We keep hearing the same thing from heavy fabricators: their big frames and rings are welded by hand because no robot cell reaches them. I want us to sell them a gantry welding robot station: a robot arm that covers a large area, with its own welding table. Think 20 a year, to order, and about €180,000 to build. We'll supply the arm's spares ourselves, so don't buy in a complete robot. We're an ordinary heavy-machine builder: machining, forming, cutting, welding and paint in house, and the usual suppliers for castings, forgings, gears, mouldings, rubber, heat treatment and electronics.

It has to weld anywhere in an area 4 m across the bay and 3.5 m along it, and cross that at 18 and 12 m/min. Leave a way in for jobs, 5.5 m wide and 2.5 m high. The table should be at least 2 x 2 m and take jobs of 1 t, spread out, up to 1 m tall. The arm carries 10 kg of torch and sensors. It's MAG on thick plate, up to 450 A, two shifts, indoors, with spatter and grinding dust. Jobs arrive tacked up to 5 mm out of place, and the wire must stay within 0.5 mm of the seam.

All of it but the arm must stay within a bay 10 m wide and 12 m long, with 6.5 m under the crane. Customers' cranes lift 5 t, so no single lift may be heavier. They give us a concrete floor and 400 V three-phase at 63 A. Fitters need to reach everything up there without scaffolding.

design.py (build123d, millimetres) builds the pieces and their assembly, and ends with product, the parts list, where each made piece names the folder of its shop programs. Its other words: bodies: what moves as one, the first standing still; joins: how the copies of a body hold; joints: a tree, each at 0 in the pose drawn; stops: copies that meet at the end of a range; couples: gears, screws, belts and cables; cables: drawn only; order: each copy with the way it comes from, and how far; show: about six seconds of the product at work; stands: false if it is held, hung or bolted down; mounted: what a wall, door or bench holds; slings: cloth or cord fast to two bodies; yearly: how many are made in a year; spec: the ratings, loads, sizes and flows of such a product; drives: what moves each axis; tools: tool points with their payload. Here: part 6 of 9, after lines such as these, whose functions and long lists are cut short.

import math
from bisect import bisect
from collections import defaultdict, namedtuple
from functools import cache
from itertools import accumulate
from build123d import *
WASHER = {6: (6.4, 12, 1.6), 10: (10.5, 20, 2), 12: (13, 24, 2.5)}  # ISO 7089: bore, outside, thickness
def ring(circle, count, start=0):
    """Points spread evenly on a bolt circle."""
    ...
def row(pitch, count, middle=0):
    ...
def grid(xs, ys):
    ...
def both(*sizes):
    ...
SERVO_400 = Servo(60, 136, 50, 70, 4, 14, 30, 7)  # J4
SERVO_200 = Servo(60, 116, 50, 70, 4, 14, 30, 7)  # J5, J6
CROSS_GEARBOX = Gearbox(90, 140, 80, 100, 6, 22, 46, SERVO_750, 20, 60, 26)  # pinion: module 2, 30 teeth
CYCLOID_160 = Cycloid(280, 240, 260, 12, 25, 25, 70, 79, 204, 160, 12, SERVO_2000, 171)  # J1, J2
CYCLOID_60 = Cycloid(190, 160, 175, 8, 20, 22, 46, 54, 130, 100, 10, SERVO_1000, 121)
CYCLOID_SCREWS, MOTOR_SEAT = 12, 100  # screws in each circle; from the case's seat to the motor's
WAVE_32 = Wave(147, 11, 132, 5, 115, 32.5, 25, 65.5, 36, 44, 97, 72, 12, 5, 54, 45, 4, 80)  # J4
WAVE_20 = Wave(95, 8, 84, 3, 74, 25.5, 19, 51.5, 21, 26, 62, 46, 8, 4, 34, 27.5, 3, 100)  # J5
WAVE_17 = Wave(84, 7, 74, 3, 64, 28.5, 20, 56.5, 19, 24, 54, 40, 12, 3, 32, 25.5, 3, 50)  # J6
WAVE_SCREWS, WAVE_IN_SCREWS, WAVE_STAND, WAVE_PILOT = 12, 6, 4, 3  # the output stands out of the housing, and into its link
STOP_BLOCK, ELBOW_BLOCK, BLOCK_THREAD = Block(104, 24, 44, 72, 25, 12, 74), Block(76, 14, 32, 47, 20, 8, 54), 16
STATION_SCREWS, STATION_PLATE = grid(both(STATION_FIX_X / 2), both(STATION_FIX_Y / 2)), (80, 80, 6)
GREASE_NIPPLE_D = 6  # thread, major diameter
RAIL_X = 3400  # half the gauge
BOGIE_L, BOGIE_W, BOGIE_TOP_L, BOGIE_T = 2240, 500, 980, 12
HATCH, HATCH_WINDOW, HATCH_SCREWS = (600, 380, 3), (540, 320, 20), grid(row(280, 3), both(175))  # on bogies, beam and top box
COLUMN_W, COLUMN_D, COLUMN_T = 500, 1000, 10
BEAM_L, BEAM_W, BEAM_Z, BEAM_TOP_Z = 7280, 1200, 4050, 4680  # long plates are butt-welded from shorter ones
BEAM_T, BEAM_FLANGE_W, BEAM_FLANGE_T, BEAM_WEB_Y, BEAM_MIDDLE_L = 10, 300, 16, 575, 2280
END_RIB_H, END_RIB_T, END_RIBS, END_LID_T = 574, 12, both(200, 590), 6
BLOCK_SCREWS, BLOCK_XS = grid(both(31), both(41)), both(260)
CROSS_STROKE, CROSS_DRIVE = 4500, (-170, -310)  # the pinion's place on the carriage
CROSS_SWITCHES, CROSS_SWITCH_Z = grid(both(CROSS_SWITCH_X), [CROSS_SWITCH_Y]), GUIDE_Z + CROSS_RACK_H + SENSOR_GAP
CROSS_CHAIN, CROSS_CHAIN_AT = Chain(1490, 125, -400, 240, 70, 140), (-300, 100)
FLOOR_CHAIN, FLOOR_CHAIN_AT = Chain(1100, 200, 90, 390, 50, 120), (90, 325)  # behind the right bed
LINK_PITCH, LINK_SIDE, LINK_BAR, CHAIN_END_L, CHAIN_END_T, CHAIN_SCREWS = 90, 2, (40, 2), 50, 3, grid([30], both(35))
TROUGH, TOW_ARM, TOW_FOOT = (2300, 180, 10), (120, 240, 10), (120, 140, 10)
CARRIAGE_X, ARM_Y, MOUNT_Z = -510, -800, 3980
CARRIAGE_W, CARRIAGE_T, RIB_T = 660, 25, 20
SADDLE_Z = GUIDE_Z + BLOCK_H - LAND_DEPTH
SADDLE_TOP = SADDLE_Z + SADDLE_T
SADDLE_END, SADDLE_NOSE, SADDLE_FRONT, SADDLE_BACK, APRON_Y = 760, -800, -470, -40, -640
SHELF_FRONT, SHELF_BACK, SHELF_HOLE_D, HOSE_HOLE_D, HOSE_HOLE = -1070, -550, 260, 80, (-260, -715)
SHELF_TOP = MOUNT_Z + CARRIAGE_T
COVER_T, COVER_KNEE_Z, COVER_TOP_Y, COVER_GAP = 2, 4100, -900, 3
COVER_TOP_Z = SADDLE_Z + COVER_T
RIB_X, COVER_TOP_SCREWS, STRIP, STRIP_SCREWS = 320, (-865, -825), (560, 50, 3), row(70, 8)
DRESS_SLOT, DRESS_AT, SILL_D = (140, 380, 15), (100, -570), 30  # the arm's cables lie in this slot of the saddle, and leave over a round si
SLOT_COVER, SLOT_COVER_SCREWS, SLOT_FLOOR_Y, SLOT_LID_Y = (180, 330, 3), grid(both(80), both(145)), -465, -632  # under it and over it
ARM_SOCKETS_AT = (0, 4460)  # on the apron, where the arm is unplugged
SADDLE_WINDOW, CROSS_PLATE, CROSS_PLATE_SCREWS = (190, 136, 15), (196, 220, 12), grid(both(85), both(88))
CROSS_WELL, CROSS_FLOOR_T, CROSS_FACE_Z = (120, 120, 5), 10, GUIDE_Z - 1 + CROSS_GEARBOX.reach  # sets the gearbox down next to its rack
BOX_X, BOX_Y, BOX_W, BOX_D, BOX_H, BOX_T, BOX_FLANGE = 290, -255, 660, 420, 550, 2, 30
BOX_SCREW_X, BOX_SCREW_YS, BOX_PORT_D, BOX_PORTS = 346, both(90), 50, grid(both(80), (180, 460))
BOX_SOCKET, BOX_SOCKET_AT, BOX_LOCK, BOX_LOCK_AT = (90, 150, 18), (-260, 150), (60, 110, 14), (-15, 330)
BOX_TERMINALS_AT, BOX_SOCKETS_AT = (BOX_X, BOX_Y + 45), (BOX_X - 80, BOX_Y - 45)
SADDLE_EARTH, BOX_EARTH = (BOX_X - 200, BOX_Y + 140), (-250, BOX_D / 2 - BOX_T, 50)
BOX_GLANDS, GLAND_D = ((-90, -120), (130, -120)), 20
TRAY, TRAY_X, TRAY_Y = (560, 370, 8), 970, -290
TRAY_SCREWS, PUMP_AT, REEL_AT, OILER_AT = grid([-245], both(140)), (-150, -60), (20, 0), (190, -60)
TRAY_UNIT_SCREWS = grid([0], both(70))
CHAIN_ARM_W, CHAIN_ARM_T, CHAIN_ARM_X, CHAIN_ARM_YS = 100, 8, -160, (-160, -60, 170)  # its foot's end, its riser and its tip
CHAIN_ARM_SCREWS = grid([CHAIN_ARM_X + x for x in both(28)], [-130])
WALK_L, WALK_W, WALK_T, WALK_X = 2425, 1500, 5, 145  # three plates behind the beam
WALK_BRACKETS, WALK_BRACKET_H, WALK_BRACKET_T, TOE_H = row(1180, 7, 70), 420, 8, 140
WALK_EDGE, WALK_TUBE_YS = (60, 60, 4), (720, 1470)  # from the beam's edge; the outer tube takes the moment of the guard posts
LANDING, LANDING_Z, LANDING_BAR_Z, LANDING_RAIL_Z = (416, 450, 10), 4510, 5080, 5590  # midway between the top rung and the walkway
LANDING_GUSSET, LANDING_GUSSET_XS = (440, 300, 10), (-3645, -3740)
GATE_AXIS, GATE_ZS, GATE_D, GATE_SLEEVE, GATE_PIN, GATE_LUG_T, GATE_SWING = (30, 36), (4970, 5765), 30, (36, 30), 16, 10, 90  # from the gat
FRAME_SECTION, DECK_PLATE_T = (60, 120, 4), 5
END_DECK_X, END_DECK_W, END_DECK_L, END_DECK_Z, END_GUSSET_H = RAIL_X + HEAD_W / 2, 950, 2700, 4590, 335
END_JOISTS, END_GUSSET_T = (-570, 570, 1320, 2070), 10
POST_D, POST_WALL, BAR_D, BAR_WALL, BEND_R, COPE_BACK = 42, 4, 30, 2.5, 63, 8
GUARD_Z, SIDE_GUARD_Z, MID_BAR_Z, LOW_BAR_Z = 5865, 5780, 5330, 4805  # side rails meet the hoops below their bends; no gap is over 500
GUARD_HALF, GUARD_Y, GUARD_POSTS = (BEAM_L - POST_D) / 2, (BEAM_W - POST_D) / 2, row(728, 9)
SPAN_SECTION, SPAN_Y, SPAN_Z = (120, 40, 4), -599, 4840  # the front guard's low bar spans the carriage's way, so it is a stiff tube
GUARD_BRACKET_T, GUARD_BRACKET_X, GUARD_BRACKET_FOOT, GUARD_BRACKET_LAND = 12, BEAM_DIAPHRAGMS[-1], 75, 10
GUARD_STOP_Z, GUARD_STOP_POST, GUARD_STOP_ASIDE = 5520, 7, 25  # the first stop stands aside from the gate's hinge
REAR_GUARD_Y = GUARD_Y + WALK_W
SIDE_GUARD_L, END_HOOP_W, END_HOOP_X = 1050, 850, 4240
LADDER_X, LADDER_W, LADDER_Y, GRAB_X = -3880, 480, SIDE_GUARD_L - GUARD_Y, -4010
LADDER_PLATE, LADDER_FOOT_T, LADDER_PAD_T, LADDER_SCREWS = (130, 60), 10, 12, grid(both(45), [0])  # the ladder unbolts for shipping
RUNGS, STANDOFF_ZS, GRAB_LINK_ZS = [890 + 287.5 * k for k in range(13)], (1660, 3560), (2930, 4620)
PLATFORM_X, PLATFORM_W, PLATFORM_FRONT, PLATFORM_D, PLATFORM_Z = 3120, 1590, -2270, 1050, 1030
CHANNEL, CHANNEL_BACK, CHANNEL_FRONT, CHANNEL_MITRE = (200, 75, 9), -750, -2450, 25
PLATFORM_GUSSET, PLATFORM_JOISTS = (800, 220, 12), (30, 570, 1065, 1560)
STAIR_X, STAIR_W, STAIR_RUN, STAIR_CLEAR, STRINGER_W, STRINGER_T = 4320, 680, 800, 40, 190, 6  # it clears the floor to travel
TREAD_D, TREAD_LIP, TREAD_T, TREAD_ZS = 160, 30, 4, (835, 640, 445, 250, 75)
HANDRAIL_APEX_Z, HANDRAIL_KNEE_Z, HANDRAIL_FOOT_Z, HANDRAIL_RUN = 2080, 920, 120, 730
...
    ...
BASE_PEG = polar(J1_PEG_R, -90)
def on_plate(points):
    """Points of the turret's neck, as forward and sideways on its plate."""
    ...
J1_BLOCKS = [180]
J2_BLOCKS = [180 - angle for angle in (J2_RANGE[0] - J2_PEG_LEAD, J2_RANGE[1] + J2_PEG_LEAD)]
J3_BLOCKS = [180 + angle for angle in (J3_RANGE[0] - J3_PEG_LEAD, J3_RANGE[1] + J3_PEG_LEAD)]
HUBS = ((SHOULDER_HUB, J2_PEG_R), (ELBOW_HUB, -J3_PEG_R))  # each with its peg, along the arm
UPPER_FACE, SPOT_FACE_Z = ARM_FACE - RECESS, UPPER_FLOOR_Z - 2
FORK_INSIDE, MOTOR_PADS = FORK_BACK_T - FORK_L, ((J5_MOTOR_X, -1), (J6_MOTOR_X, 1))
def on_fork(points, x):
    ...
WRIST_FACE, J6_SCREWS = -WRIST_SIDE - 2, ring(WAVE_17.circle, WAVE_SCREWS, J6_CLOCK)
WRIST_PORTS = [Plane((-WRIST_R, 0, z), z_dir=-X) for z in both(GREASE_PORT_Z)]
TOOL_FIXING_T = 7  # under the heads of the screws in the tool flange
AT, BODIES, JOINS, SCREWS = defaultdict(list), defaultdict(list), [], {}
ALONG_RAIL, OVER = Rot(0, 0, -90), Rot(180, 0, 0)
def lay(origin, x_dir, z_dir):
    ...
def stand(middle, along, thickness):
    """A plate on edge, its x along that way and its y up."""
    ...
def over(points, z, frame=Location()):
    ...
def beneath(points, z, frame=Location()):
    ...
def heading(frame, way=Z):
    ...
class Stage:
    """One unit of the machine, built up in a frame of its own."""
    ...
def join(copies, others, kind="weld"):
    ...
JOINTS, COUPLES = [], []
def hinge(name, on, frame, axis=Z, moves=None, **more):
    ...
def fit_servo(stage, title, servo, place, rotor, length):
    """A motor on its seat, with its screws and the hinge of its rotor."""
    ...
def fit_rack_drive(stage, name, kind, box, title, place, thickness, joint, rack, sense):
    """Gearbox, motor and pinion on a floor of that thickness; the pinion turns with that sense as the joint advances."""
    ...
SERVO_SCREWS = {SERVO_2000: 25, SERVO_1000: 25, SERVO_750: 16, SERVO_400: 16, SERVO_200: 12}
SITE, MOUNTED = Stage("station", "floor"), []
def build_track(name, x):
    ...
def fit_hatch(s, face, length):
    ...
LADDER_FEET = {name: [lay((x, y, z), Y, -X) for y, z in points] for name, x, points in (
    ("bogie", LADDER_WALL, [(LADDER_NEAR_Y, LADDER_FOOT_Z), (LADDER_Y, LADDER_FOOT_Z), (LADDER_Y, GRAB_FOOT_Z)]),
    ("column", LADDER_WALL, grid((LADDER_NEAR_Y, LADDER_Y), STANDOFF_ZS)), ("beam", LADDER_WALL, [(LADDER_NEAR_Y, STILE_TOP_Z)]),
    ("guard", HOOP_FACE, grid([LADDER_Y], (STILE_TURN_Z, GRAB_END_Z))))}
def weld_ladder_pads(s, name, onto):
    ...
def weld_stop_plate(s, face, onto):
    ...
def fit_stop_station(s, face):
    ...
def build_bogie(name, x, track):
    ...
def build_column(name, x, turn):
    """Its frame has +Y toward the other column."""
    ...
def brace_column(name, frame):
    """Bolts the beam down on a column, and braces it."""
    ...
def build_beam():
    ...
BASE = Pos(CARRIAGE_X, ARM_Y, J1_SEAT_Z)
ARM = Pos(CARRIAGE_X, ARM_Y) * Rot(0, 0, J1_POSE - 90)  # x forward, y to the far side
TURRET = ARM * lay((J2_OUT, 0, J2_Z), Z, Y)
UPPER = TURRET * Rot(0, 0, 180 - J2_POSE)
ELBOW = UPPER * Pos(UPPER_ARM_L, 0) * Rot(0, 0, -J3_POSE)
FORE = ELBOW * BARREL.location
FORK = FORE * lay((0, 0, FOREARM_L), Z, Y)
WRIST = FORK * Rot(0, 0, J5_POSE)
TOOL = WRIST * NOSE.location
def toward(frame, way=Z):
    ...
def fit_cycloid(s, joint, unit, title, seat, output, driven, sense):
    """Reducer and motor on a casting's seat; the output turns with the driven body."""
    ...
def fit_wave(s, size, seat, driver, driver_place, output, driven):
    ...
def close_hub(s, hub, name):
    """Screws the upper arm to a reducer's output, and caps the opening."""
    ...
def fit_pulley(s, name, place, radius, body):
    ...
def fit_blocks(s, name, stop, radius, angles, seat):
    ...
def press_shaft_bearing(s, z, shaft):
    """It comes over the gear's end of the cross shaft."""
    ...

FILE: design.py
def build_wrist(s):
    """The wrist in its fork, with the gearing of J5 and J6."""
    near, far = toward(FORK, -Z), toward(FORK)
    s.put("Wrist", WRIST, way=toward(FORK, X), travel=200, body="wrist")
    seat, pulley = FORK * Pos(0, 0, J5_SEAT), FORK * OVER * Pos(0, 0, PULLEY_Z)
    _, j5_in, j5_out = s.unit(near, 100, ("Wave 20 housing", seat), ("Wave 20 input", seat, "J5 input"), ("Wave 20 output", WRIST * Pos(0, 0, J5_SEAT), "wrist"))
    s.screw("Cap screw", 3, 14, beneath(ring(WAVE_20.circle, WAVE_SCREWS), 0, seat))
    s.screw("Cap screw", 4, 12, over(ring(WAVE_20.out_circle, WAVE_20.out_count), WRIST_FLOOR - WRIST_SIDE, WRIST), "wrist")
    j5_pulley = s.put("Wave pulley", pulley, body="J5 input", travel=40)
    s.screw("Cap screw", 3, 12, over(ring(WAVE_20.in_circle, WAVE_IN_SCREWS), BEVEL_FLOOR, pulley), "J5 input")
    hinge("J5 input", "forearm", seat)

    t = s.aside("trunnion", body="wrist")
    c = t.aside("shaft", body="cross shaft")
    trunnion, shaft = t.put("Trunnion", WRIST), c.put("Cross shaft", FORK)
    press_shaft_bearing(c, SHAFT_BEARING_ZS[1], shaft)  # up to the collar of the bare shaft
    t.take(c, far, 80)  # the outer ring slides in to its shoulder
    press_shaft_bearing(t, SHAFT_BEARING_ZS[0], shaft)  # by its inner ring, with the shaft's end on the anvil
    shaft_gear = t.put("Shaft mitre", FORK, way=near, body="cross shaft", travel=40)
    t.screw("Set screw", 4, 6, [FORK * lay((SHAFT_FLAT - SHAFT_BEARING[0] / 2 - 6, 0, BEVEL_SCREW_Z), Y, -X)], "cross shaft")
    s.take(t, far, 120)
    s.screw("Cap screw", 3, 12, over(TRUNNION_SCREWS, WRIST_SIDE + TRUNNION_T, WRIST), "wrist")
    _, inner = s.unit(far, 60, ("Support bearing outer", FORK * Pos(0, 0, SUPPORT_Z)), ("Support bearing inner", FORK * Pos(0, 0, SUPPORT_Z), "wrist"))
    join([inner], trunnion, "press")
    s.put("Bearing carrier", FORK, travel=80)
    s.screw("Cap screw", 3, 16, over(ring(WAVE_20.circle, WAVE_SCREWS // 2), CHEEK_Z + CARRIER_T, FORK))
    j6_pulley = fit_pulley(s, "Shaft pulley", FORK * Pos(0, 0, PULLEY_Z), SHAFT_BEARING[0] / 2 - SHAFT_FLAT, "cross shaft")
    hinge("cross shaft", "wrist", FORK)

    g, seat = s.aside("J6 gearing", body="wrist"), TOOL * Pos(0, 0, J6_SEAT) * Rot(0, 0, J6_CLOCK)
    gear = TOOL * Rot(0, 0, J5_POSE + 180 / BEVEL_TEETH)  # a tooth in the other's gap
    _, j6_in, j6_out = fit_wave(g, 17, seat, "J6 input", gear * Pos(0, 0, J6_SEAT), seat, "tool")
    wave_gear = g.put("Wave mitre", gear, way=toward(TOOL, -Z), body="J6 input", travel=30)
    g.screw("Cap screw", 3, 12, beneath(ring(WAVE_17.in_circle, WAVE_IN_SCREWS), J6_SEAT + wave_end(WAVE_17) - BEVEL_FLOOR, gear), "J6 input")
    s.take(g, toward(TOOL), 130)
    s.screw("Cap screw", 3, 12, over(J6_SCREWS, J6_SEAT + WAVE_17.flange, TOOL), "wrist")
    hinge("J6 input", "wrist", TOOL)
    s.put("Grease nipple", WRIST * WRIST_PORTS[0].location, body="wrist", travel=20)
    s.screw("Set screw", GREASE_NIPPLE_D, 8, [WRIST * WRIST_PORTS[1].location], "wrist")

    motors = []
    for joint, (x, way), driven, follower in zip(("J5", "J6"), MOTOR_PADS, (j5_pulley, j6_pulley), ("J5 input", "cross shaft")):
        side, rotor = FORK * Rot(90 - 90 * way, 0, 0), f"{joint} rotor"
        m, pad = s.aside(f"{joint} motor"), side * Pos(x, 0, MOTOR_PAD_Z)
        m.put("Motor plate", pad)
        motors.append(fit_servo(m, "200 W", SERVO_200, pad, rotor, SERVO_SCREWS[SERVO_200]))
        driver = fit_pulley(m, "Motor pulley", side * Pos(x, 0, PULLEY_Z), SERVO_200.shaft / 2, rotor)
        s.take(m, toward(side), 150)
        s.screw("Cap screw", 4, 14, over(MOTOR_PLATE_SCREWS, MOTOR_PLATE[2], pad))
        belt = s.copy(f"{joint} belt", side * Pos(x, 0, PULLEY_Z + (PULLEY_W - BELT_W) / 2))
        s.steps.append({"put": [belt], "in_place": "wound"})  # hooked on the motor's pulley and slid onto the other while the motor is slack in its slots
        s.put("Belt cover", side * Pos(0, 0, FORK_SIDE))
        s.screw("Button screw", 4, 12, over(BELT_COVER_SCREWS, FORK_SIDE + BELT_COVER_T, side))
        COUPLES.append({"follows": rotor, "drive": follower, "between": driver + driven, "belt": belt})
    COUPLES.extend([{"follows": "J5 input", "drive": "J5", "ratio": -WAVE_20.ratio, "between": [j5_in, j5_out], "unit": True},
                    {"follows": "J6 input", "drive": "J6", "ratio": -WAVE_17.ratio, "between": [j6_in, j6_out], "unit": True},
                    {"follows": "cross shaft", "drive": "J6 input", "ratio": -1, "between": shaft_gear + wave_gear}])
    return motors


def build_tool(s):
    face = TOOL * Pos(0, 0, J6_FACE)
    flange = s.put("Tool flange", face)
    s.screw("Cap screw", 3, 12, over(TOOL_FIXINGS, TOOL_FIXING_T, face))
    s.put("Dowel 6x16", face * Pos(*TOOL_PIN_AT, TOOL_FLANGE_T - 8), travel=20, press=flange)
    s.put("Insulator", face * Pos(0, 0, TOOL_FLANGE_T))
    seat = TOOL_FLANGE_T + INSULATOR_T - INSULATOR_SINK
    s.put("Washer M6", *over(TOOL_SCREWS, seat, face), travel=2 * INSULATOR_SINK)
    s.screw("Cap screw", 6, 16, over(TOOL_SCREWS, seat + WASHER[6][2], face))
    s.unit(toward(TOOL), 60, *[(name, TOOL) for name in ("Collision mount", "Torch holder", "Torch collar", "Torch neck", "Torch nozzle")])
    s.screw("Cap screw", 8, 30, over(MOUNT_SCREWS, MOUNT_AT + MOUNT_FOOT, TOOL))
    c, bracket = s.aside("camera"), TOOL * lay((HOLDER_FLAT, 0, 0), Z, X)
    c.put("Camera bracket", bracket)
    c.put("Seam camera", TOOL, way=toward(bracket))
    c.screw("Button screw", 6, 16, beneath(grid(CAMERA_SCREWS, [0]), 0, bracket))
    s.take(c, toward(bracket), 80)
    s.screw("Button screw", 6, 16, over(grid(HOLDER_SCREWS, [0]), CAMERA_BRACKET[2], bracket))
    return flange


def build_arm():
    s, far, motors = Stage("arm", "carriage"), toward(TURRET), {}
    base = s.put("Arm base", BASE)
    for name, place in zip(("Dowel 10x30", "Diamond pin 10x30"), over(BASE_DOWELS, BASE_TOP - 15, BASE)):
        s.put(name, place * Rot(0, 0, 90), travel=30, press=base)
    s.put("Stop peg", *beneath([BASE_PEG], 0, BASE), travel=80)
    motors["J1"] = fit_cycloid(s, "J1", CYCLOID_160, "2 kW", BASE * OVER, ARM * Pos(0, 0, J1_SEAT_Z) * OVER, "turret", -1)

    t, plate_place = s.aside("turret", body="turret"), ARM * Pos(0, 0, TURRET_PLATE_Z)
    turret = t.put("Turret", TURRET)
    for name, place in zip(("Dowel 10x30", "Diamond pin 10x30"), over(on_plate(NECK_DOWELS), -15, plate_place)):
        t.put(name, place, travel=30, press=turret)
    t.put("Turret plate", plate_place)
    t.screw("Cap screw", 12, 35, over(on_plate(NECK_SCREWS), TURRET_PLATE_T - 13, plate_place))
    fit_blocks(t, "Stop block", STOP_BLOCK, J1_PEG_R, J1_BLOCKS, plate_place * Pos(0, 0, TURRET_PLATE_T))
    fit_blocks(t, "Stop block", STOP_BLOCK, J2_PEG_R, J2_BLOCKS, TURRET * Pos(0, 0, J2_SEAT))
    s.take(t, -Z, 120)
    s.screw("Cap screw", 12, 45, beneath(ring(CYCLOID_160.out_circle, CYCLOID_SCREWS), 0, plate_place), "turret")
    s.body = "turret"
    motors["J2"] = fit_cycloid(s, "J2", CYCLOID_160, "2 kW", TURRET * Pos(0, 0, J2_SEAT), UPPER * Pos(0, 0, J2_SEAT), "upper arm", -1)

    u = s.aside("upper arm", body="upper arm")
    u.put("Upper arm", UPPER)
    u.put("Stop peg", *beneath([(hub.x + reach, 0) for hub, reach in HUBS], UPPER_FACE, UPPER), travel=40)
    u.put("Pack guide", *over(UPPER_GUIDES, UPPER_GUIDE_Z, UPPER), travel=40)
    s.take(u, far, 100)
    close_hub(s, SHOULDER_HUB, "Shoulder cap")

    e = s.aside("elbow", body="elbow")
    elbow = e.put("Elbow", ELBOW)
    e.put("Arm grommet", FORE * lay((BARREL_GROMMET_R, 0, ELBOW_HARNESS), Z, X), travel=40, press=elbow)
    fit_blocks(e, "Elbow stop block", ELBOW_BLOCK, J3_PEG_R, J3_BLOCKS, ELBOW * Pos(0, 0, J3_SEAT))
    motors["J3"] = fit_cycloid(e, "J3", CYCLOID_60, "1 kW", ELBOW * Pos(0, 0, J3_SEAT), UPPER * Pos(UPPER_ARM_L, 0, J3_SEAT), "upper arm", 1)
    c, seat = e.aside("J4 drive"), FORE * Pos(0, 0, J4_SEAT)
    _, j4_in, j4_out = fit_wave(c, 32, seat, "J4 rotor", seat, seat, "forearm")
    c.put("Motor hub", seat * Pos(0, 0, wave_end(WAVE_32)), way=toward(FORE, -Z), body="J4 rotor", travel=30)
    c.screw("Cap screw", 4, 12, beneath(ring(WAVE_32.in_circle, WAVE_IN_SCREWS), wave_end(WAVE_32) - J4_HUB_T, seat), "J4 rotor")
    c.put("Motor bell", seat, way=toward(FORE, -Z), travel=100)
    motors["J4"] = fit_servo(c, "400 W", SERVO_400, seat * Pos(0, 0, -BELL_L), "J4 rotor", SERVO_SCREWS[SERVO_400])
    COUPLES.append({"follows": "J4 rotor", "drive": "J4", "ratio": -WAVE_32.ratio, "between": [j4_in, j4_out], "unit": True})
    e.take(c, toward(FORE), 280)
    e.screw("Cap screw", 5, 30, over(ring(WAVE_32.circle, WAVE_SCREWS), WAVE_32.flange, seat))
    s.take(e, -far, 120)
    close_hub(s, ELBOW_HUB, "Elbow cap")

    s.body, root = "forearm", FORE * Pos(0, 0, J4_FACE)
    tube = s.put("Forearm", root)
    s.put("Arm grommet", root * lay((TUBE_GROMMET_R, 0, TUBE_HARNESS), Z, X), travel=40, press=tube)
    s.put("Torch guide", root * lay((-TUBE_GUIDE_R, 0, TUBE_GUIDE), Z, -X), travel=40)
    s.screw("Cap screw", 5, 20, over(ring(WAVE_32.out_circle, WAVE_32.out_count), TUBE_ROOT_T, root))
    for name, place in zip(("Dowel 6x20", "Diamond pin 6x20"), over(FORK_DOWELS, TUBE_L - 10, root)):
        s.put(name, place, travel=20, press=tube)
    fork = s.put("Fork", FORK, way=toward(FORE))
    s.screw("Cap screw", 8, 30, [FORK * face.location for face in on_fork(FORK_SCREWS, FORK_INSIDE)])
    s.put("Access plug", *[FORK * face.location for face in on_fork(FORK_SCREWS, FORK_THROAT)], travel=20, press=fork)
    motors["J5"], motors["J6"] = build_wrist(s)
    s.body = "tool"
    flange = build_tool(s)

    s.body, back = "elbow", FORE * Pos(0, 0, BARREL_BACK - FEEDER_PLATE_T)
    s.put("Feeder plate", back, way=toward(FORE, -Z))
    s.screw("Cap screw", 6, 16, beneath(FEEDER_PLATE_SCREWS, 0, back))
    s.put("Wire feeder", back, way=toward(FORE, -Z), travel=260)
    s.screw("Cap screw", 6, 16, over(FEEDER_SCREWS, FEEDER_PLATE_T, back))
    s.body = "turret"
    for name, at, y, screws in (("Harness", HARNESS_FOOT_AT, HARNESS_Y, HARNESS_SCREWS), ("Spool", SPOOL_FOOT_AT, SPOOL_Y, SPOOL_SCREWS)):
        b = s.aside(f"{name} bracket", ARM)
        foot = b.put(f"{name} foot", Pos(*at, BRACKET_TOP))
        b.put(f"{name} bracket", stand((0, y, 0), X, BRACKET_T), way=-Z, weld=foot)
        s.take(b, toward(ARM, Y) if name == "Spool" else -Z, 30)
        s.screw("Cap screw", 8, 25, beneath(shift(screws, at), BRACKET_TOP, ARM))
    s.put("Pack guide", ARM * lay((HARNESS_GUIDE[0], HARNESS_Y - BRACKET_T / 2, HARNESS_GUIDE[1]), Z, -Y), travel=40)
    face = ARM * stand((0, SPOOL_Y, 0), X, BRACKET_T)
    hub, holder = (face * Pos(*at) * OVER for at in (SPOOL_AT, WIRE_GUIDE_AT))
    hinge("spool", "turret", hub, holds_by=s.unit(far, 40, ("Spool hub", hub), ("Wire spool", hub, "spool"))[::-1])  # by the hub's drag brake
    s.put("Conduit holder", holder)
    s.screw("Cap screw", 6, 12, over(WIRE_GUIDE_SCREWS, 6, holder), travel=150)
    return s, motors, flange


ARM_SOCKETS = lay((ARM_SOCKETS_AT[0], APRON_FRONT, ARM_SOCKETS_AT[1]), X, -Y)

def build_carriage(rack):
    s = Stage("carriage", "carriage", Pos(CARRIAGE_X, 0))
    shelf = s.put("Shelf", Pos(0, 0, MOUNT_Z))
    apron = s.put("Apron", stand((0, APRON_Y - CARRIAGE_T / 2, 0), X, CARRIAGE_T), way=Z, weld=shelf)
    ribs = s.put("Carriage rib", *[stand((x, 0, 0), Y, RIB_T) for x in both(RIB_X)], way=-Y, travel=450, weld=shelf + apron)
    s.put("Slot sill", lay((DRESS_AT[0], APRON_FRONT - SILL_D / 2, SADDLE_Z - SILL_D / 2), Y, X), way=-Y, weld=apron)
    saddle = s.put("Saddle", Pos(0, 0, SADDLE_Z), weld=apron + ribs)
    s.put("Washer M6", Pos(*SADDLE_EARTH, SADDLE_TOP))
    s.screw("Cap screw", 6, 12, over([SADDLE_EARTH], SADDLE_TOP + WASHER[6][2]))
    for place in (Pos(DRESS_AT[0], SLOT_FLOOR_Y, SADDLE_Z) * OVER, Pos(DRESS_AT[0], SLOT_LID_Y, SADDLE_TOP)):
        s.put("Slot cover", place, travel=50)
        s.screw("Button screw", 5, 12, over(SLOT_COVER_SCREWS, SLOT_COVER[2], place))
    s.put("Shelf grommet", Pos(*HOSE_HOLE, SHELF_TOP), path=[Z * 400, -Y * 700], press=shelf)
    arm, motors, flange = build_arm()
    s.take(arm, -Z, 200)
    for kind, side in (("Cap screw", -1), ("Bolt", 1)):  # behind the apron, hexagon heads: a spanner reaches them under the beam
        places = [(x, y) for x, y in shift(BASE_BOLTS, (0, ARM_Y)) if (y - APRON_Y) * side > 0]
        s.screw(kind, 16, 50, over(places, SHELF_TOP), path=[Z * 400, Y * side * 700])
    s.put("Motor sockets", ARM_SOCKETS)
    s.screw("Button screw", 5, 12, over(device_screws(MOTOR_SOCKETS), EAR_T, ARM_SOCKETS))
    SITE.take(s, Z, 0, path=[[0, 0, 5], [0, -900, 0]])

    s = Stage("carriage fittings", "carriage", s.frame)
    s.screw("Cap screw", 10, 70, [place for at in CARRIAGE_BLOCKS for place in over(shift(BLOCK_SCREWS, at), SADDLE_TOP)])
    s.put("Chain arm", Pos(CHAIN_ARM_X, 0) * Rot(0, 0, 90))
    s.screw("Cap screw", 8, 25, over(CHAIN_ARM_SCREWS, SADDLE_TOP + CHAIN_ARM_T))
    d, seat, face = s.aside("drive"), Pos(*CROSS_DRIVE, SADDLE_TOP), Pos(*CROSS_DRIVE, CROSS_FACE_Z) * OVER
    well = d.put("Cross well", lay((*CROSS_DRIVE, (SADDLE_TOP + CROSS_FACE_Z) / 2), Z, Y), weld=d.put("Cross well floor", face), way=Z)
    d.put("Cross plate", seat, weld=well)
    d.put("Limit switch", *over(shift(CROSS_SWITCHES, CROSS_DRIVE), CROSS_SWITCH_Z))
    d.put("Switch nut", *over(CROSS_SWITCHES, CROSS_PLATE[2], seat), travel=100)
    motors["cross"] = fit_rack_drive(d, "cross", "Cross", CROSS_GEARBOX, "750 W", face, CROSS_FLOOR_T, "cross", rack, -1)
    s.take(d, Z, 150)
    s.screw("Cap screw", 8, 30, over(CROSS_PLATE_SCREWS, CROSS_PLATE[2], seat))
    s.put("Carriage cover", Rot(0, 0, 90), way=-Y, travel=450)
    strip = lay((0, SHELF_FRONT - COVER_T, MOUNT_Z + STRIP[1] / 2), X, -Y)
    s.put("Cover strip", strip)
    s.screw("Button screw", 6, 16, over(grid(STRIP_SCREWS, [(CARRIAGE_T - STRIP[1]) / 2]), STRIP[2], strip))
    s.screw("Button screw", 5, 12, over(grid(both(RIB_X), COVER_TOP_SCREWS), COVER_TOP_Z))
    floor = Pos(BOX_X, BOX_Y, SADDLE_TOP)
    for name, device, at in (("Terminals", TERMINALS, BOX_TERMINALS_AT), ("Motor sockets", MOTOR_SOCKETS, BOX_SOCKETS_AT)):
        s.put(name, place := Pos(*at, SADDLE_TOP))
        s.screw("Button screw", 5, 12, over(device_screws(device), EAR_T, place))
    b = s.aside("box", floor)
    front = b.put("Box front", Rot(0, 0, 90))
    back = b.put("Box back", stand((0, (BOX_D - BOX_T) / 2, (BOX_H - BOX_T) / 2), X, BOX_T), way=Y, weld=front)
    for side in (-1, 1):
        wall = b.put("Box side", Rot(0, 0, 90 - 90 * side) * Pos(BOX_W / 2, 0), way=X * side, weld=front + back)
        for port, (y, z) in enumerate(BOX_PORTS):
            b.put("Large box grommet" if side < 0 and port % 2 else "Box grommet", lay((side * BOX_W / 2, y, z), Y, X * side), travel=20, press=wall)
    rear = lay((0, BOX_D / 2, (BOX_H - BOX_T) / 2), X, Y)
    b.put("Clinch nut", *beneath(HATCH_SCREWS, -BOX_T, rear), travel=20, press=back)
    b.put("Earth stud", lay(BOX_EARTH, X, -Y), travel=20, weld=back)
    for name, size, (x, z) in (("Box socket", BOX_SOCKET, BOX_SOCKET_AT), ("Box lock", BOX_LOCK, BOX_LOCK_AT)):
        b.put(name, place := lay((x, -BOX_D / 2, z), X, -Y))
        b.screw("Button screw", 4, 12, over(fitting_screws(size), 4, place))
        b.put("Lock nut M4", *beneath(fitting_screws(size), -BOX_T, place), travel=20)
    b.put("Box gland", *over(BOX_GLANDS, BOX_H), travel=30)
    b.put("Gland nut", *beneath(BOX_GLANDS, BOX_H - BOX_T), travel=20)
    s.take(b, Z, 100)
    s.screw("Cap screw", 6, 16, over(BOX_SCREWS, SADDLE_TOP + BOX_T))
    fit_hatch(s, floor * rear, 10)
    tray = Pos(TRAY_X, TRAY_Y, SADDLE_TOP)
    s.put("Tray", tray)
    s.screw("Cap screw", 8, 25, over(TRAY_SCREWS, TRAY[2], tray))
    for name, at in (("Grease pump", PUMP_AT), ("Hose reel", REEL_AT), ("Oiler", OILER_AT)):
        s.put(name, place := tray * Pos(*at, TRAY[2]))
        s.screw("Cap screw", 6, 12, over(TRAY_UNIT_SCREWS, 6, place))
    SITE.steps += s.steps
    return saddle, motors, flange


def fit_chain(name, chain, place, fixed, moving):
    copy = SITE.copy(name, place, fixed)
    SITE.steps.append({"put": [copy], "in_place": "wound"})  # it is unrolled into its place
    SITE.screw("Cap screw", 6, 12, over(CHAIN_SCREWS, CHAIN_END_T, place), fixed)
    SITE.screw("Cap screw", 6, 12, over(shift(CHAIN_SCREWS, (chain.end_x, 0)), chain.end_z + CHAIN_END_T, place), moving)
    return [copy, fixed, moving]


def level(start, way):
    """A level tube from start, coped for upright ones."""
    return lay(start, Z, way)


def guard_run(s, middle, y, posts, decks):
    """The bars and hoops of a long guard, through its posts; decks: what each end stands on."""
    bars, hoops = [], []
    for side in (-1, 1):
        half = [post for post, x in zip(posts, GUARD_POSTS) if x * side >= 0]
        bars += s.put("Guard bar", level((middle, y, MID_BAR_Z), X * side), travel=GUARD_HALF, weld=half)
    for side, bar, deck in zip((-1, 1), bars, decks):
        half = [post for post, x in zip(posts, GUARD_POSTS) if x * side >= 0]
        hoops += s.put("Guard hoop", Pos(middle, y) * Rot(0, 0, 90 - 90 * side), way=Z, travel=1200, weld=half + [bar, deck] + hoops)
    return hoops


GATE = lay(GATE_POST_AT, GATE_SPAN, Z)
GUARD_STOPS = [lay(post_at + way * (POST_D / 2 + STATION_PLATE[2]) + Z * GUARD_STOP_Z, Z.cross(way), way)
               for post_at, way in ((GATE_POST_AT + Y * GUARD_STOP_ASIDE, X), (Vector(WALK_X + GUARD_POSTS[GUARD_STOP_POST], REAR_GUARD_Y), -Y))]


def build_decks(s, beam_tops, webs, ends, ribs):
    """Walkway, end platform and guards are welded to the beam at the works, and are painted and shipped with it."""
    brackets = [s.put("Walkway bracket", stand((x, BEAM_WEB_Y, BEAM_TOP_Z), Y, WALK_BRACKET_T), way=Y, weld=webs[1 if x > 0 else -1, 1])[0] for x in WALK_BRACKETS]
    walk, tubes, tops = [], [[], []], beam_tops[::2]
    for middle, top in zip(row(WALK_L, 3, WALK_X), beam_tops):
        bearers = [bracket for bracket, x in zip(brackets, WALK_BRACKETS) if abs(x - middle) < WALK_L / 2]
        tubes = [s.put("Walkway edge", Pos(middle, BEAM_W / 2 + y, BEAM_TOP_Z - WALK_T - WALK_EDGE[1] / 2), weld=last + bearers) for y, last in zip(WALK_TUBE_YS, tubes)]
        walk += s.put("Walkway plate", Pos(middle, (BEAM_W + WALK_W) / 2, BEAM_TOP_Z - WALK_T), weld=walk[-1:] + sum(tubes, [top]) + bearers)
        s.put("Toe board", stand((middle, BEAM_W / 2 + WALK_W + WALK_T / 2, BEAM_TOP_Z - WALK_T + TOE_H / 2), X, WALK_T), way=Y, weld=walk[-1:])
    s.put("Welder plinth", Pos(*WELDER_AT, BEAM_TOP_Z), weld=tops[1:] + walk[2:])
    (length, depth, thickness), roots = LANDING, (BEAM_W / 2, END_RIBS[-1] + END_RIB_T / 2)
    gussets = [s.put("Landing gusset", stand((x, y, LANDING_Z - thickness), Y, LANDING_GUSSET[2]), way=Y, weld=onto)[0]
               for x, y, onto in zip(LANDING_GUSSET_XS, roots, (ends[-1], ribs[-1][-1:]))]
    landing = s.put("Landing", Pos(LANDING_END - length / 2, (BEAM_W + depth) / 2, LANDING_Z - thickness), way=-X, travel=length, weld=gussets + brackets[:1])
    s.put("Landing toe board", stand((LANDING_END - length / 2, BEAM_W / 2 + depth + WALK_T / 2, LANDING_Z - thickness + TOE_H / 2), X, WALK_T), way=Y, weld=landing)

    e, (width, height, _) = s.aside("end platform"), FRAME_SECTION
    middle, z = Vector(END_DECK_X + END_DECK_W / 2, (END_DECK_L - BEAM_W) / 2), END_DECK_Z - DECK_PLATE_T - height / 2
    bearers = e.put("End bearer", *[lay((middle.X + x, middle.Y, z), Y, Z) for x in both((END_DECK_W - width) / 2)])
    joists = e.put("End joist", *[Pos(middle.X, y, z) for y in END_JOISTS], weld=bearers)
    deck = e.put("End deck", Pos(middle.X, middle.Y, END_DECK_Z - DECK_PLATE_T), weld=bearers)
    s.take(e, X, 200)
    join(bearers[:1], ribs[1])
    for y, rib, joist in zip(END_RIBS[2:], ribs[1][2:], joists):
        s.put("End gusset", stand((END_DECK_X, y, z - height / 2), X, END_GUSSET_T), way=X - Z, weld=[rib, joist])

    low = s.put("Low bar", Pos(0, SPAN_Y, SPAN_Z + SPAN_SECTION[1] / 2), way=-Y,
                weld=[s.put("Guard bracket", stand((x, 0, 0), Y, GUARD_BRACKET_T), way=Z, weld=[top])[0] for x, top in zip(both(GUARD_BRACKET_X), tops)])
    first, last = [s.put("Guard post", Pos(x, -GUARD_Y, BEAM_TOP_Z), weld=[top]) for x, top in zip((GUARD_POSTS[0], GUARD_POSTS[-1]), tops)]
    hangers = s.put("Guard hanger", *over(grid(GUARD_POSTS[1:-1], [-GUARD_Y]), SPAN_Z + SPAN_SECTION[1]), weld=low)
    front = guard_run(s, 0, -GUARD_Y, first + hangers + last, tops)
    posts = [s.put("Guard post", Pos(WALK_X + x, REAR_GUARD_Y, BEAM_TOP_Z), weld=[walk[round(x / WALK_L) + 1]])[0] for x in GUARD_POSTS]
    rear, corner = guard_run(s, WALK_X, REAR_GUARD_Y, posts, (walk[0], walk[2])), Vector(WALK_X - GUARD_HALF, REAR_GUARD_Y)
    bars = s.put("Side bar", *[level(corner + Z * z, -Y) for z in (LOW_BAR_Z, MID_BAR_Z, SIDE_GUARD_Z)], weld=rear[:1])
    gate_post = s.put("Gate post", Pos(GATE_POST_AT + Z * BEAM_TOP_Z), way=-Y, weld=bars + walk[:1])
    for face, onto in zip(GUARD_STOPS, (gate_post, [posts[GUARD_STOP_POST]])):
        weld_stop_plate(s, face, onto)
    posts = s.put("Side post", *[lay((-GUARD_HALF, SIDE_GUARD_L * k / 3 - GUARD_Y, BEAM_TOP_Z), Y, Z) for k in (1, 2)], weld=tops[:1])
    bars = s.put("Side bar", *[level((-GUARD_HALF, -GUARD_Y, z), Y) for z in (LOW_BAR_Z, MID_BAR_Z)], travel=SIDE_GUARD_L, weld=posts + front[:1])
    rail = s.put("Side rail", level((-GUARD_HALF, -GUARD_Y, SIDE_GUARD_Z), Y), travel=SIDE_GUARD_L, weld=posts[:1] + front[:1])
    side_hoop = s.put("Side hoop", Pos(-GUARD_HALF, -GUARD_Y) * Rot(0, 0, 90), way=Y, travel=SIDE_GUARD_L, weld=posts + bars + rail + tops[:1])
    bar = s.put("Landing bar", level(GATE_POST_AT + Z * LANDING_BAR_Z, -X), weld=gate_post)
    s.put("Landing hoop", Pos(GATE_POST_AT), way=-X, weld=gate_post + bar + landing)

    outer_x, outer = END_HOOP_X + END_HOOP_W / 2, []
    for y in (-GUARD_Y, REAR_GUARD_Y):
        g = s.aside(f"end guard at {y:.0f}", Pos(END_HOOP_X, y))
        post_copy = g.put("End post", Pos(0, 0, END_DECK_Z))
        bar = g.put("End bar", *[level((-END_HOOP_W / 2, 0, z), X) for z in (LOW_BAR_Z, MID_BAR_Z)], travel=END_HOOP_W, weld=post_copy)
        hoop = g.put("End hoop", Pos(), way=Z, travel=1300, weld=post_copy + bar)
        s.take(g, Y * math.copysign(1, y), 200)
        join(post_copy + hoop, deck)
        join(outer, hoop)
        if not outer:
            posts = s.put("Outer post", *[lay((outer_x, y + OUTER_RAIL.length * k / 4, END_DECK_Z), Y, Z) for k in (1, 2, 3)], weld=deck)
            outer = s.put("Outer bar", *[level((outer_x, y, z), Y) for z in (LOW_BAR_Z, MID_BAR_Z)], travel=OUTER_RAIL.length, weld=posts + hoop)
            outer += s.put("Outer rail", level((outer_x, y, SIDE_GUARD_Z), Y), travel=OUTER_RAIL.length, weld=posts + hoop)
    weld_ladder_pads(s, "beam", ends[-1])
    weld_ladder_pads(s, "guard", side_hoop)
    pin, leaf = s.unit(Vector(heading(GATE, Vector(GATE_AXIS).normalized())), 100, ("Gate hinge", GATE), ("Gate", GATE * Pos(*GATE_AXIS), "gate"))
    join([pin], gate_post)
    hinge("gate", "portal", GATE * Pos(*GATE_AXIS, GATE_ZS[0]), range=[0, GATE_SWING], holds_by=[leaf, pin])
    s.put("Tube cap", Pos(GATE_POST_AT + Z * GUARD_Z), travel=30, press=gate_post)
    for face in GUARD_STOPS:
        fit_stop_station(s, face)


def build_ladder():
    s = Stage("ladder", "portal")
    near = s.put("Near stile", Pos(0, LADDER_NEAR_Y))
    rungs = s.put("Rung", *[level((LADDER_X, LADDER_NEAR_Y, z), Y) for z in RUNGS], weld=near)
    far = s.put("Far stile", Pos(0, LADDER_Y), way=Y, weld=rungs)
    links = s.put("Grab link", *[level((LADDER_X, LADDER_Y, z), -X) for z in GRAB_LINK_ZS], weld=far)
    grab = s.put("Grab rail", Pos(0, LADDER_Y), way=-X, travel=450, weld=links)
    stays = [stay for y, stile in ((LADDER_NEAR_Y, near), (LADDER_Y, far))
             for stay in s.put("Ladder stay", *[level((LADDER_END, y, z), -X) for z in STANDOFF_ZS], way=X, weld=stile)]
    feet = [place * Pos(0, 0, LADDER_PAD_T) for places in LADDER_FEET.values() for place in places]
    for place, tube in zip(feet, near + far + grab + stays + near + far + grab):
        s.put("Ladder foot", place, way=X, weld=[tube])
    SITE.take(s, -X, 300)
    SITE.screw("Cap screw", 10, 20, [screw for place in feet for screw in over(LADDER_SCREWS, LADDER_FOOT_T, place)], "portal")


CABINET = Pos(*CABINET_AT, PLATFORM_Z) * ALONG_RAIL
DOOR = lay((0, -GASKET_T, DOOR_Z), X, -Y)
BACK = lay((0, CABINET_D - CABINET_T - BACK_RAIL[1], DOOR_Z), X, -Y)
HINGE_AT = (-DOOR_W / 2 - HINGE_NOSE, -HINGE_NOSE)
STOP_BUTTON = (BUTTON_XS[-1], BUTTON_ZS[0])
WALL_EARTH, DOOR_EARTH = lay((CABINET_T - CABINET_W / 2, 120, 450), Y, X), DOOR * Pos(-320, -450) * OVER
DECK_EARTH = Pos(CABINET_AT[0] + 260, CABINET_AT[1] - 80, PLATFORM_Z - DECK_PLATE_T) * OVER
REAR_EARTH, PLATE_EARTH = BACK * Pos(*REAR_EARTH_AT, -BACK_RAIL[1]), BACK * Pos(*PLATE_EARTH_AT, BACK_PLATE[2])
SWITCH_HANDLE, PENDANT_HOLDER, PENDANT_SOCKET = (lay((x, CABINET_D, DOOR_Z + z), -X, Y) for x, z in (*MAIN_SWITCH.places, PENDANT_AT, PENDANT_SOCKET_AT))
PLATFORM_STOP = lay((PLATFORM_X + PLATFORM_W + STATION_PLATE[2], PLATFORM_FRONT + 200, PLATFORM_Z - DECK_PLATE_T - FRAME_SECTION[1] / 2), Y, X)


def build_cabinet(platform, deck):
    s, side_x, middle = platform.aside("cabinet", CABINET), (CABINET_W - CABINET_T) / 2, CABINET_D / 2
    floor = s.put("Cabinet floor", Pos(0, middle))
    sides = [s.put(name, stand((side * side_x, middle, CABINET_H / 2), Y, CABINET_T), way=X * side, weld=floor)[0]
             for name, side in (("Cabinet fan side", -1), ("Cabinet side", 1))]
    for x, wall in zip(both(REAR_SCREW_X), sides):
        s.put("Back rail", lay((x, CABINET_D - CABINET_T - BACK_RAIL[1], DOOR_Z), Z, Y), weld=[wall])
    s.put("Earth stud", WALL_EARTH, weld=sides[:1])
    top = s.put("Cabinet top", Pos(0, middle, CABINET_H - CABINET_T), weld=sides)
    front = s.put("Cabinet front", stand((0, CABINET_T / 2, CABINET_H / 2), X, CABINET_T), weld=floor + sides + top)
    hinges = [Pos(*HINGE_AT, DOOR_Z + z) for z in HINGE_ZS]
    s.put("Hinge lower half", *[place * Rot(0, 0, 90) for place in hinges], way=-Y, weld=front)

    d, face = s.aside("door", body="door"), DOOR * Pos(0, 0, CABINET_T)
    door = d.put("Door", DOOR)
    d.put("Hinge upper half", *hinges, way=-X, weld=door)
    d.put("Door stiffener", DOOR * lay((STIFFENER_X, 0, -STIFFENER[1] / 2), Y, Z), way=Y, weld=door)
    d.put("Earth stud", DOOR_EARTH, weld=door)
    d.put("Door gasket", DOOR * Pos(0, 0, -GASKET_FREE), way=Y, glue=door)
    for at in METERS:
        case, dial = d.unit(-Y, 80, ("Meter", face * Pos(*at)), ("Meter dial", face * Pos(*at)))
        join([dial], [case], "glue")  # as sold: the dial is fixed inside its case
        d.screw("Button screw", 3, 12, over(shift(METER_SCREWS, at), 8, face))
    d.put("Emergency stop", face * Pos(*STOP_BUTTON), travel=60)
    d.put("Pilot lamp", *over(grid(BUTTON_XS[:-1], BUTTON_ZS[:1]), 0, face), travel=60)
    d.put("Push button", *over(grid(BUTTON_XS, BUTTON_ZS[1:]), 0, face), travel=60)
    latch = face * Pos(*LATCH_AT)
    housing, handle = d.unit(-Y, 40, ("Latch housing", latch), ("Latch handle", latch, "latch"))
    d.put("Panel nut", *beneath(grid(BUTTON_XS, BUTTON_ZS) + [LATCH_AT], 0, DOOR), travel=60)
    s.take(d, Z, 0, path=[[0, 0, HINGE_L / 2], [-150, 0, 0]])

    r, eave = s.aside("roof"), Pos(0, middle, CABINET_H)
    roof = r.put("Roof", eave * Rot(0, 0, 90))
    gables = r.put("Roof gable", *[eave * stand((x, 0, 0), Y, CABINET_T) for x in both(side_x)], way=-Z, weld=roof)
    r.put("Bail", eave * Pos(0, 0, ROOF_LIP + ROOF_RISE + CABINET_T / 2), weld=roof)
    s.take(r, Z, 100)
    for gable, wall in zip(gables, sides):
        join([gable], [wall])
    tongue = s.put("Latch tongue", latch * Pos(0, 0, -3 * CABINET_T - GASKET_T), path=[Y * 100, -X * 150, Y * CABINET_D], body="latch")
    s.screw("Button screw", 5, 10, beneath([(0, 0)], -3 * CABINET_T - GASKET_T, latch), "latch")
    fan = lay((CABINET_T - CABINET_W / 2, middle, FAN_Z), Y, X)
    s.put("Fan", fan)
    s.screw("Cap screw", 4, 50, beneath(FAN_SCREWS, -CABINET_T, fan))
    s.put("Lock nut M4", *over(FAN_SCREWS, FAN_T, fan), travel=20)
    platform.take(s, Z, 100)

    s = platform.aside("cabinet's rear", CABINET)
    s.screw("Cap screw", 8, 20, over(shift(CABINET_SCREWS, (0, middle)), CABINET_T))
    s.put("Lock nut M8", *beneath(shift(CABINET_SCREWS, (0, middle)), -DECK_PLATE_T))
    s.put("Cable entry", Pos(ENTRY_X, middle, CABINET_T), path=[Z * 50, Y * CABINET_D], press=floor + deck)
    b = s.aside("wall")
    wall = b.put("Cabinet back", stand((0, CABINET_D - CABINET_T / 2, CABINET_H / 2), X, CABINET_T))
    b.put("Back rail", *[BACK * lay((x, 0, -BACK_RAIL[1]), Y, Z) for x in sorted({x for x, _ in BACK_SCREWS})], weld=wall)
    b.put("Earth stud", REAR_EARTH, weld=wall)
    b.put("Pendant socket", PENDANT_SOCKET, travel=30)
    b.put("Gland nut", *beneath([(0, 0)], -CABINET_T, PENDANT_SOCKET), travel=20)
    p = b.aside("back plate", BACK)
    back_plate = p.put("Back plate", Pos())
    p.put("Standoff", *over(shift(BOARD_HOLES, BOARD_AT), 0), way=-Z, travel=20, press=back_plate)
    p.put("Brake board", Pos(*BOARD_AT, STANDOFF_H))
    p.screw("Button screw", 3, 6, over(shift(BOARD_HOLES, BOARD_AT), STANDOFF_H + BOARD[2]))
    for name, device in DEVICES.items():
        p.put(name, *over(device.places, BACK_PLATE[2]), travel=250)
    p.screw("Button screw", 5, 8, [place for device in DEVICES.values() for at in device.places for place in over(shift(device_screws(device), at), BACK_PLATE[2] + EAR_T)])
    p.put("Washer M6", Pos(*PLATE_EARTH_AT, BACK_PLATE[2]))
    p.screw("Cap screw", 6, 12, over([PLATE_EARTH_AT], BACK_PLATE[2] + WASHER[6][2]))
    b.take(p, -Y, 100)
    b.screw("Button screw", 5, 12, over(BACK_SCREWS, BACK_PLATE[2], BACK))
    s.take(b, Z, 0, path=[[40, 0, 0], [0, 25, 0], [300, 0, 0]])
    s.screw("Button screw", 5, 8, over(grid(both(REAR_SCREW_X), REAR_SCREW_ZS), 0, lay((0, CABINET_D, DOOR_Z), X, Y)))
    s.put("Switch handle", SWITCH_HANDLE, travel=40)
    holder = s.put("Pendant holder", PENDANT_HOLDER, travel=40)
    s.screw("Button screw", 4, 10, over(fitting_screws(SWITCH_PLATE), 4, SWITCH_HANDLE) + over(PENDANT_SCREWS, HOLDER_T, PENDANT_HOLDER))
    s.put("Teach pendant", PENDANT_HOLDER * Pos(0, 0, HOLDER_T + 0.5), way=Z, travel=100, rests=holder)
    platform.steps += s.steps
    hinge("door", "portal", CABINET * hinges[1], -Z, range=[0, DOOR_SWING], after={"latch": 90}, holds_by=tongue + front)
    hinge("latch", "door", CABINET * latch, range=[0, 90], holds_by=[handle, housing])


def build_platform(bogie_sides):
    """The steps that weld it to the right bogie, with which it is painted and shipped, and that set the cabinet on it."""
    s, (width, height, _) = Stage("platform", "portal"), FRAME_SECTION
    under_z, middle = PLATFORM_Z - DECK_PLATE_T - height, Vector(PLATFORM_X + PLATFORM_W / 2, PLATFORM_FRONT + PLATFORM_D / 2)
    channels = [s.put(name, lay((RAIL_X + side * (BOGIE_W / 2 + CHANNEL[1]), (CHANNEL_BACK + CHANNEL_FRONT) / 2, under_z - CHANNEL[0] / 2), -Y, X * -side),
                      way=X * side, weld=[wall])[0] for name, side, wall in zip(("Inner channel", "Outer channel"), (-1, 1), bogie_sides)]
    ys = [middle.Y + y for y in both((PLATFORM_D - width) / 2)]
    bearers = s.put("Platform bearer", *[Pos(middle.X, y, under_z + height / 2) for y in ys], weld=channels)
    joists = s.put("Platform joist", *[lay((PLATFORM_X + x, middle.Y, under_z + height / 2), Y, Z) for x in PLATFORM_JOISTS], weld=bearers)
    for y, bearer in zip(ys, bearers):
        s.put("Platform gusset", stand((RAIL_X + BOGIE_W / 2 + CHANNEL[1], y, under_z), X, PLATFORM_GUSSET[2]), way=X, weld=[bearer, channels[1]])
    deck = s.put("Platform deck", Pos(middle.X, middle.Y, PLATFORM_Z - DECK_PLATE_T), weld=bearers)
    s.put("Earth stud", DECK_EARTH, weld=deck)

    t, xs = s.aside("stair"), [STAIR_X + x for x in both(STAIR_W / 2)]
    stringers = t.put("Stringer", *[stand((x, PLATFORM_FRONT, 0), -Y, STRINGER_T) for x in xs])
    t.put("Tread", *[Pos(STAIR_X, PLATFORM_FRONT - (PLATFORM_Z - z) / math.tan(STAIR_PITCH) + TREAD_D / 2, z) * ALONG_RAIL for z in TREAD_ZS], way=-Y, travel=250, weld=stringers)
    for x, stringer in zip(xs, stringers):
        t.put("Stair foot", Pos(x, PLATFORM_FRONT - STAIR_RUN + STRINGER_FOOT / 2, STAIR_CLEAR - STRINGER_T) * ALONG_RAIL, way=-Z, travel=30, weld=[stringer])
    s.take(t, -Y, 200)
    join(stringers, bearers[:1])
    (left_x, right_x), post_y = (STAIR_X + x for x in both((STAIR_W + STRINGER_T + POST_D) / 2)), PLATFORM_FRONT + HANDRAIL_BACK
    left, right = (s.put("Handrail", Pos(x, post_y) * ALONG_RAIL, weld=deck + [stringer]) for x, stringer in zip((left_x, right_x), stringers))
    baluster = s.put("Baluster", Pos(right_x, post_y - BALUSTER_RUN, BALUSTER_FOOT_Z) * ALONG_RAIL, way=-Z, weld=right + stringers[1:])
    for tube, x, run, z in ((left, left_x, HANDRAIL_RUN, HANDRAIL_FOOT_Z), (right, right_x, HANDRAIL_RUN, HANDRAIL_FOOT_Z), (baluster, right_x, BALUSTER_RUN, BALUSTER_FOOT_Z)):
        s.put("Tube cap", Pos(x, post_y - run, z) * OVER, travel=30, press=tube)
    s.put("Front wing", Pos(left_x, post_y), path=[-X * POST_D / 2, -Y * 200], weld=left + deck)

    def railing(stage, post_name, start, way, rails, first):
        posts = stage.put(post_name, *[lay(start + way * PLATFORM_RAIL_L * k / 3 + Z * PLATFORM_Z, way, Z) for k in (1, 2)])
        return posts, [stage.put(name, level(start + Z * z, way), travel=PLATFORM_RAIL_L, weld=posts + first)[0] for name, z in (("Platform bar", PLATFORM_BAR_Z), rails)]

    side_posts, side_rails = railing(s, "Platform post", Vector(right_x, post_y), Y, ("Platform rail", PLATFORM_RAIL_Z), right)
    b, corner = s.aside("back guard"), Vector(right_x - BACK_HOOP_W, post_y + PLATFORM_RAIL_L)
    back_posts, back_rails = railing(b, "Back post", corner, X, ("Platform bar", BACK_BAR_Z), [])
    hoop = b.put("Back hoop", Pos(corner + X * BACK_HOOP_W / 2), way=Z, travel=1000, weld=back_rails + back_posts)
    s.take(b, Y, 100)
    join(side_posts + back_posts + hoop, deck)
    join(side_rails, hoop)
    s.put("Back wing", Pos(corner), way=-X, weld=hoop + deck)
    weld_stop_plate(s, PLATFORM_STOP, [joists[-1]])
    build_cabinet(s, deck)
    fit_stop_station(s, PLATFORM_STOP)
    return s.steps


TABLE, TABLE_RETURN = Pos(*TABLE_AT) * Rot(0, 0, TABLE_TURN), lay((LEG_X, LEG_Y + LEG_SECTION[0] / 2, 120), X, Y)
TABLE_STOP = lay((LEG_X, LEG_Y + LEG_SECTION[0] / 2 + STATION_PLATE[2], TABLE_STOP_Z), -X, Y)


def build_table():
    s, legs = Stage("table", "floor", TABLE), {}
    for at in grid(both(LEG_X), both(LEG_Y)):
        foot = s.put("Table foot", Pos(*at))
        legs[at] = s.put("Table leg", lay((*at, FOOT_T + LEG_L / 2), Z, X), way=Z, weld=foot)
        MOUNTED.extend(foot)
    for z in (STRETCHER_Z, TABLE_H - TABLE_T - TABLE_RAIL[1] / 2):
        longs = [s.put("Table long rail", Pos(0, y, z), travel=TABLE_H, weld=legs[-LEG_X, y] + legs[LEG_X, y])[0] for y in both(LEG_Y)]
        shorts = [s.put("Table short rail", lay((x, 0, z), Y, Z), travel=TABLE_H, weld=legs[x, -LEG_Y] + legs[x, LEG_Y])[0] for x in both(LEG_X)]
    s.put("Return stud", TABLE_RETURN, weld=legs[LEG_X, LEG_Y])
    weld_stop_plate(s, TABLE_STOP, legs[LEG_X, LEG_Y])
    tops, joists = [], s.put("Table joist", *[Pos(0, y, z) for y in TABLE_JOISTS], weld=shorts)
    for y, rail, under_it in zip(both(TABLE_W / 4), longs, (joists[:2], joists[1:])):
        tops += s.put("Table top", Pos(0, y, TABLE_H - TABLE_T), weld=tops + shorts + under_it + [rail])
    fit_stop_station(s, TABLE_STOP)
    for at in WORK_AT:
        rests = s.put("Work rest", *[Pos(*at, TABLE_H) * Rot(0, 0, turn) * Pos(REST_R, 0) for turn in REST_TURNS], weld=tops[:1])
        s.put("Workpiece", Pos(*at, TABLE_H + REST[2]), rests=rests)
    SITE.take(s, Z, 200)

def fit_welding_equipment():
    s = Stage("equipment", "portal")
    welder = Pos(*WELDER_AT, BEAM_TOP_Z + PLINTH_T)
    s.unit(Z, 100, *[(name, welder) for name in ("Water cooler", "Power source", "Power source trim", "Power source panel")])
    s.screw("Cap screw", 8, 14, over(WELDER_SCREWS, 5, welder))
    cleaner = lay((CLEANER_AT[0] - RAIL_X, -COLUMN_D / 2 - CLEANER_PAD[2], CLEANER_AT[1]), X, -Y)
    s.unit(-Y, 100, *[(name, cleaner) for name in ("Cleaner stand", "Cleaner cylinders", "Cleaner bowl")])
    s.screw("Cap screw", 8, 25, over(CLEANER_SCREWS, 12, cleaner))
    SITE.steps += s.steps


build_table()
LEFT_TRACK, RIGHT_TRACK = build_track("left", -RAIL_X), build_track("right", RAIL_X)
FLOOR_CHAIN_PLACE, CROSS_CHAIN_PLACE = RIGHT_TRACK[0] * Pos(*FLOOR_CHAIN_AT, TROUGH[2]), Pos(*CROSS_CHAIN_AT, BEAM_TOP_Z)
MOUNTED += SITE.put("Chain trough", FLOOR_CHAIN_PLACE * Pos(-TROUGH_END, 0, -TROUGH[2]))
LEFT_MOTOR, LEFT_STOPS = build_bogie("left", -RAIL_X, LEFT_TRACK)
RIGHT_MOTOR, _ = build_bogie("right", RAIL_X, RIGHT_TRACK)
LEFT_COLUMN, RIGHT_COLUMN = build_column("left", -RAIL_X, -90), build_column("right", RAIL_X, 90)
CROSS_RACK, CROSS_BUFFERS = build_beam()
brace_column("left", LEFT_COLUMN)
brace_column("right", RIGHT_COLUMN)
SADDLE, MOTORS, TOOL_FLANGE = build_carriage(CROSS_RACK)
build_ladder()
fit_welding_equipment()
SLINGS = [fit_chain("Floor chain", FLOOR_CHAIN, FLOOR_CHAIN_PLACE, "floor", "portal"), fit_chain("Cross chain", CROSS_CHAIN, CROSS_CHAIN_PLACE, "portal", "carriage")]


def copies(piece, name):
    return [place * piece for place in AT[name]]


if __name__ == "__main__":
    assembly = Compound(children=[
        *copies(make_table_foot(), "Table foot"),  # Table foot
        *copies(make_table_leg(), "Table leg"),  # Table leg
        *copies(make_table_long_rail(), "Table long rail"),  # Table long rail
        *copies(make_table_short_rail(), "Table short rail"),  # Table short rail
        *copies(make_table_joist(), "Table joist"),  # Table joist
        *copies(make_stop_plate(), "Stop plate"),  # Stop plate
        *copies(make_station_base(), "Stop station base"),  # Stop station base
        *copies(make_station_lid(), "Stop station lid"),  # Stop station lid
        *copies(make_station_collar(), "Stop station collar"),  # Stop station collar
        *copies(make_station_head(), "Stop station head"),  # Stop station head
        *copies(make_entry_bush(), "Entry bush"),  # Entry bush
        *copies(make_bush(HARNESS_HOLE_D, COLUMN_T, 2.5), "Column bush"),  # Column bush
        *copies(make_cap_screw(4, 8), "Cap screw M4x8"),  # Cap screw M4x8
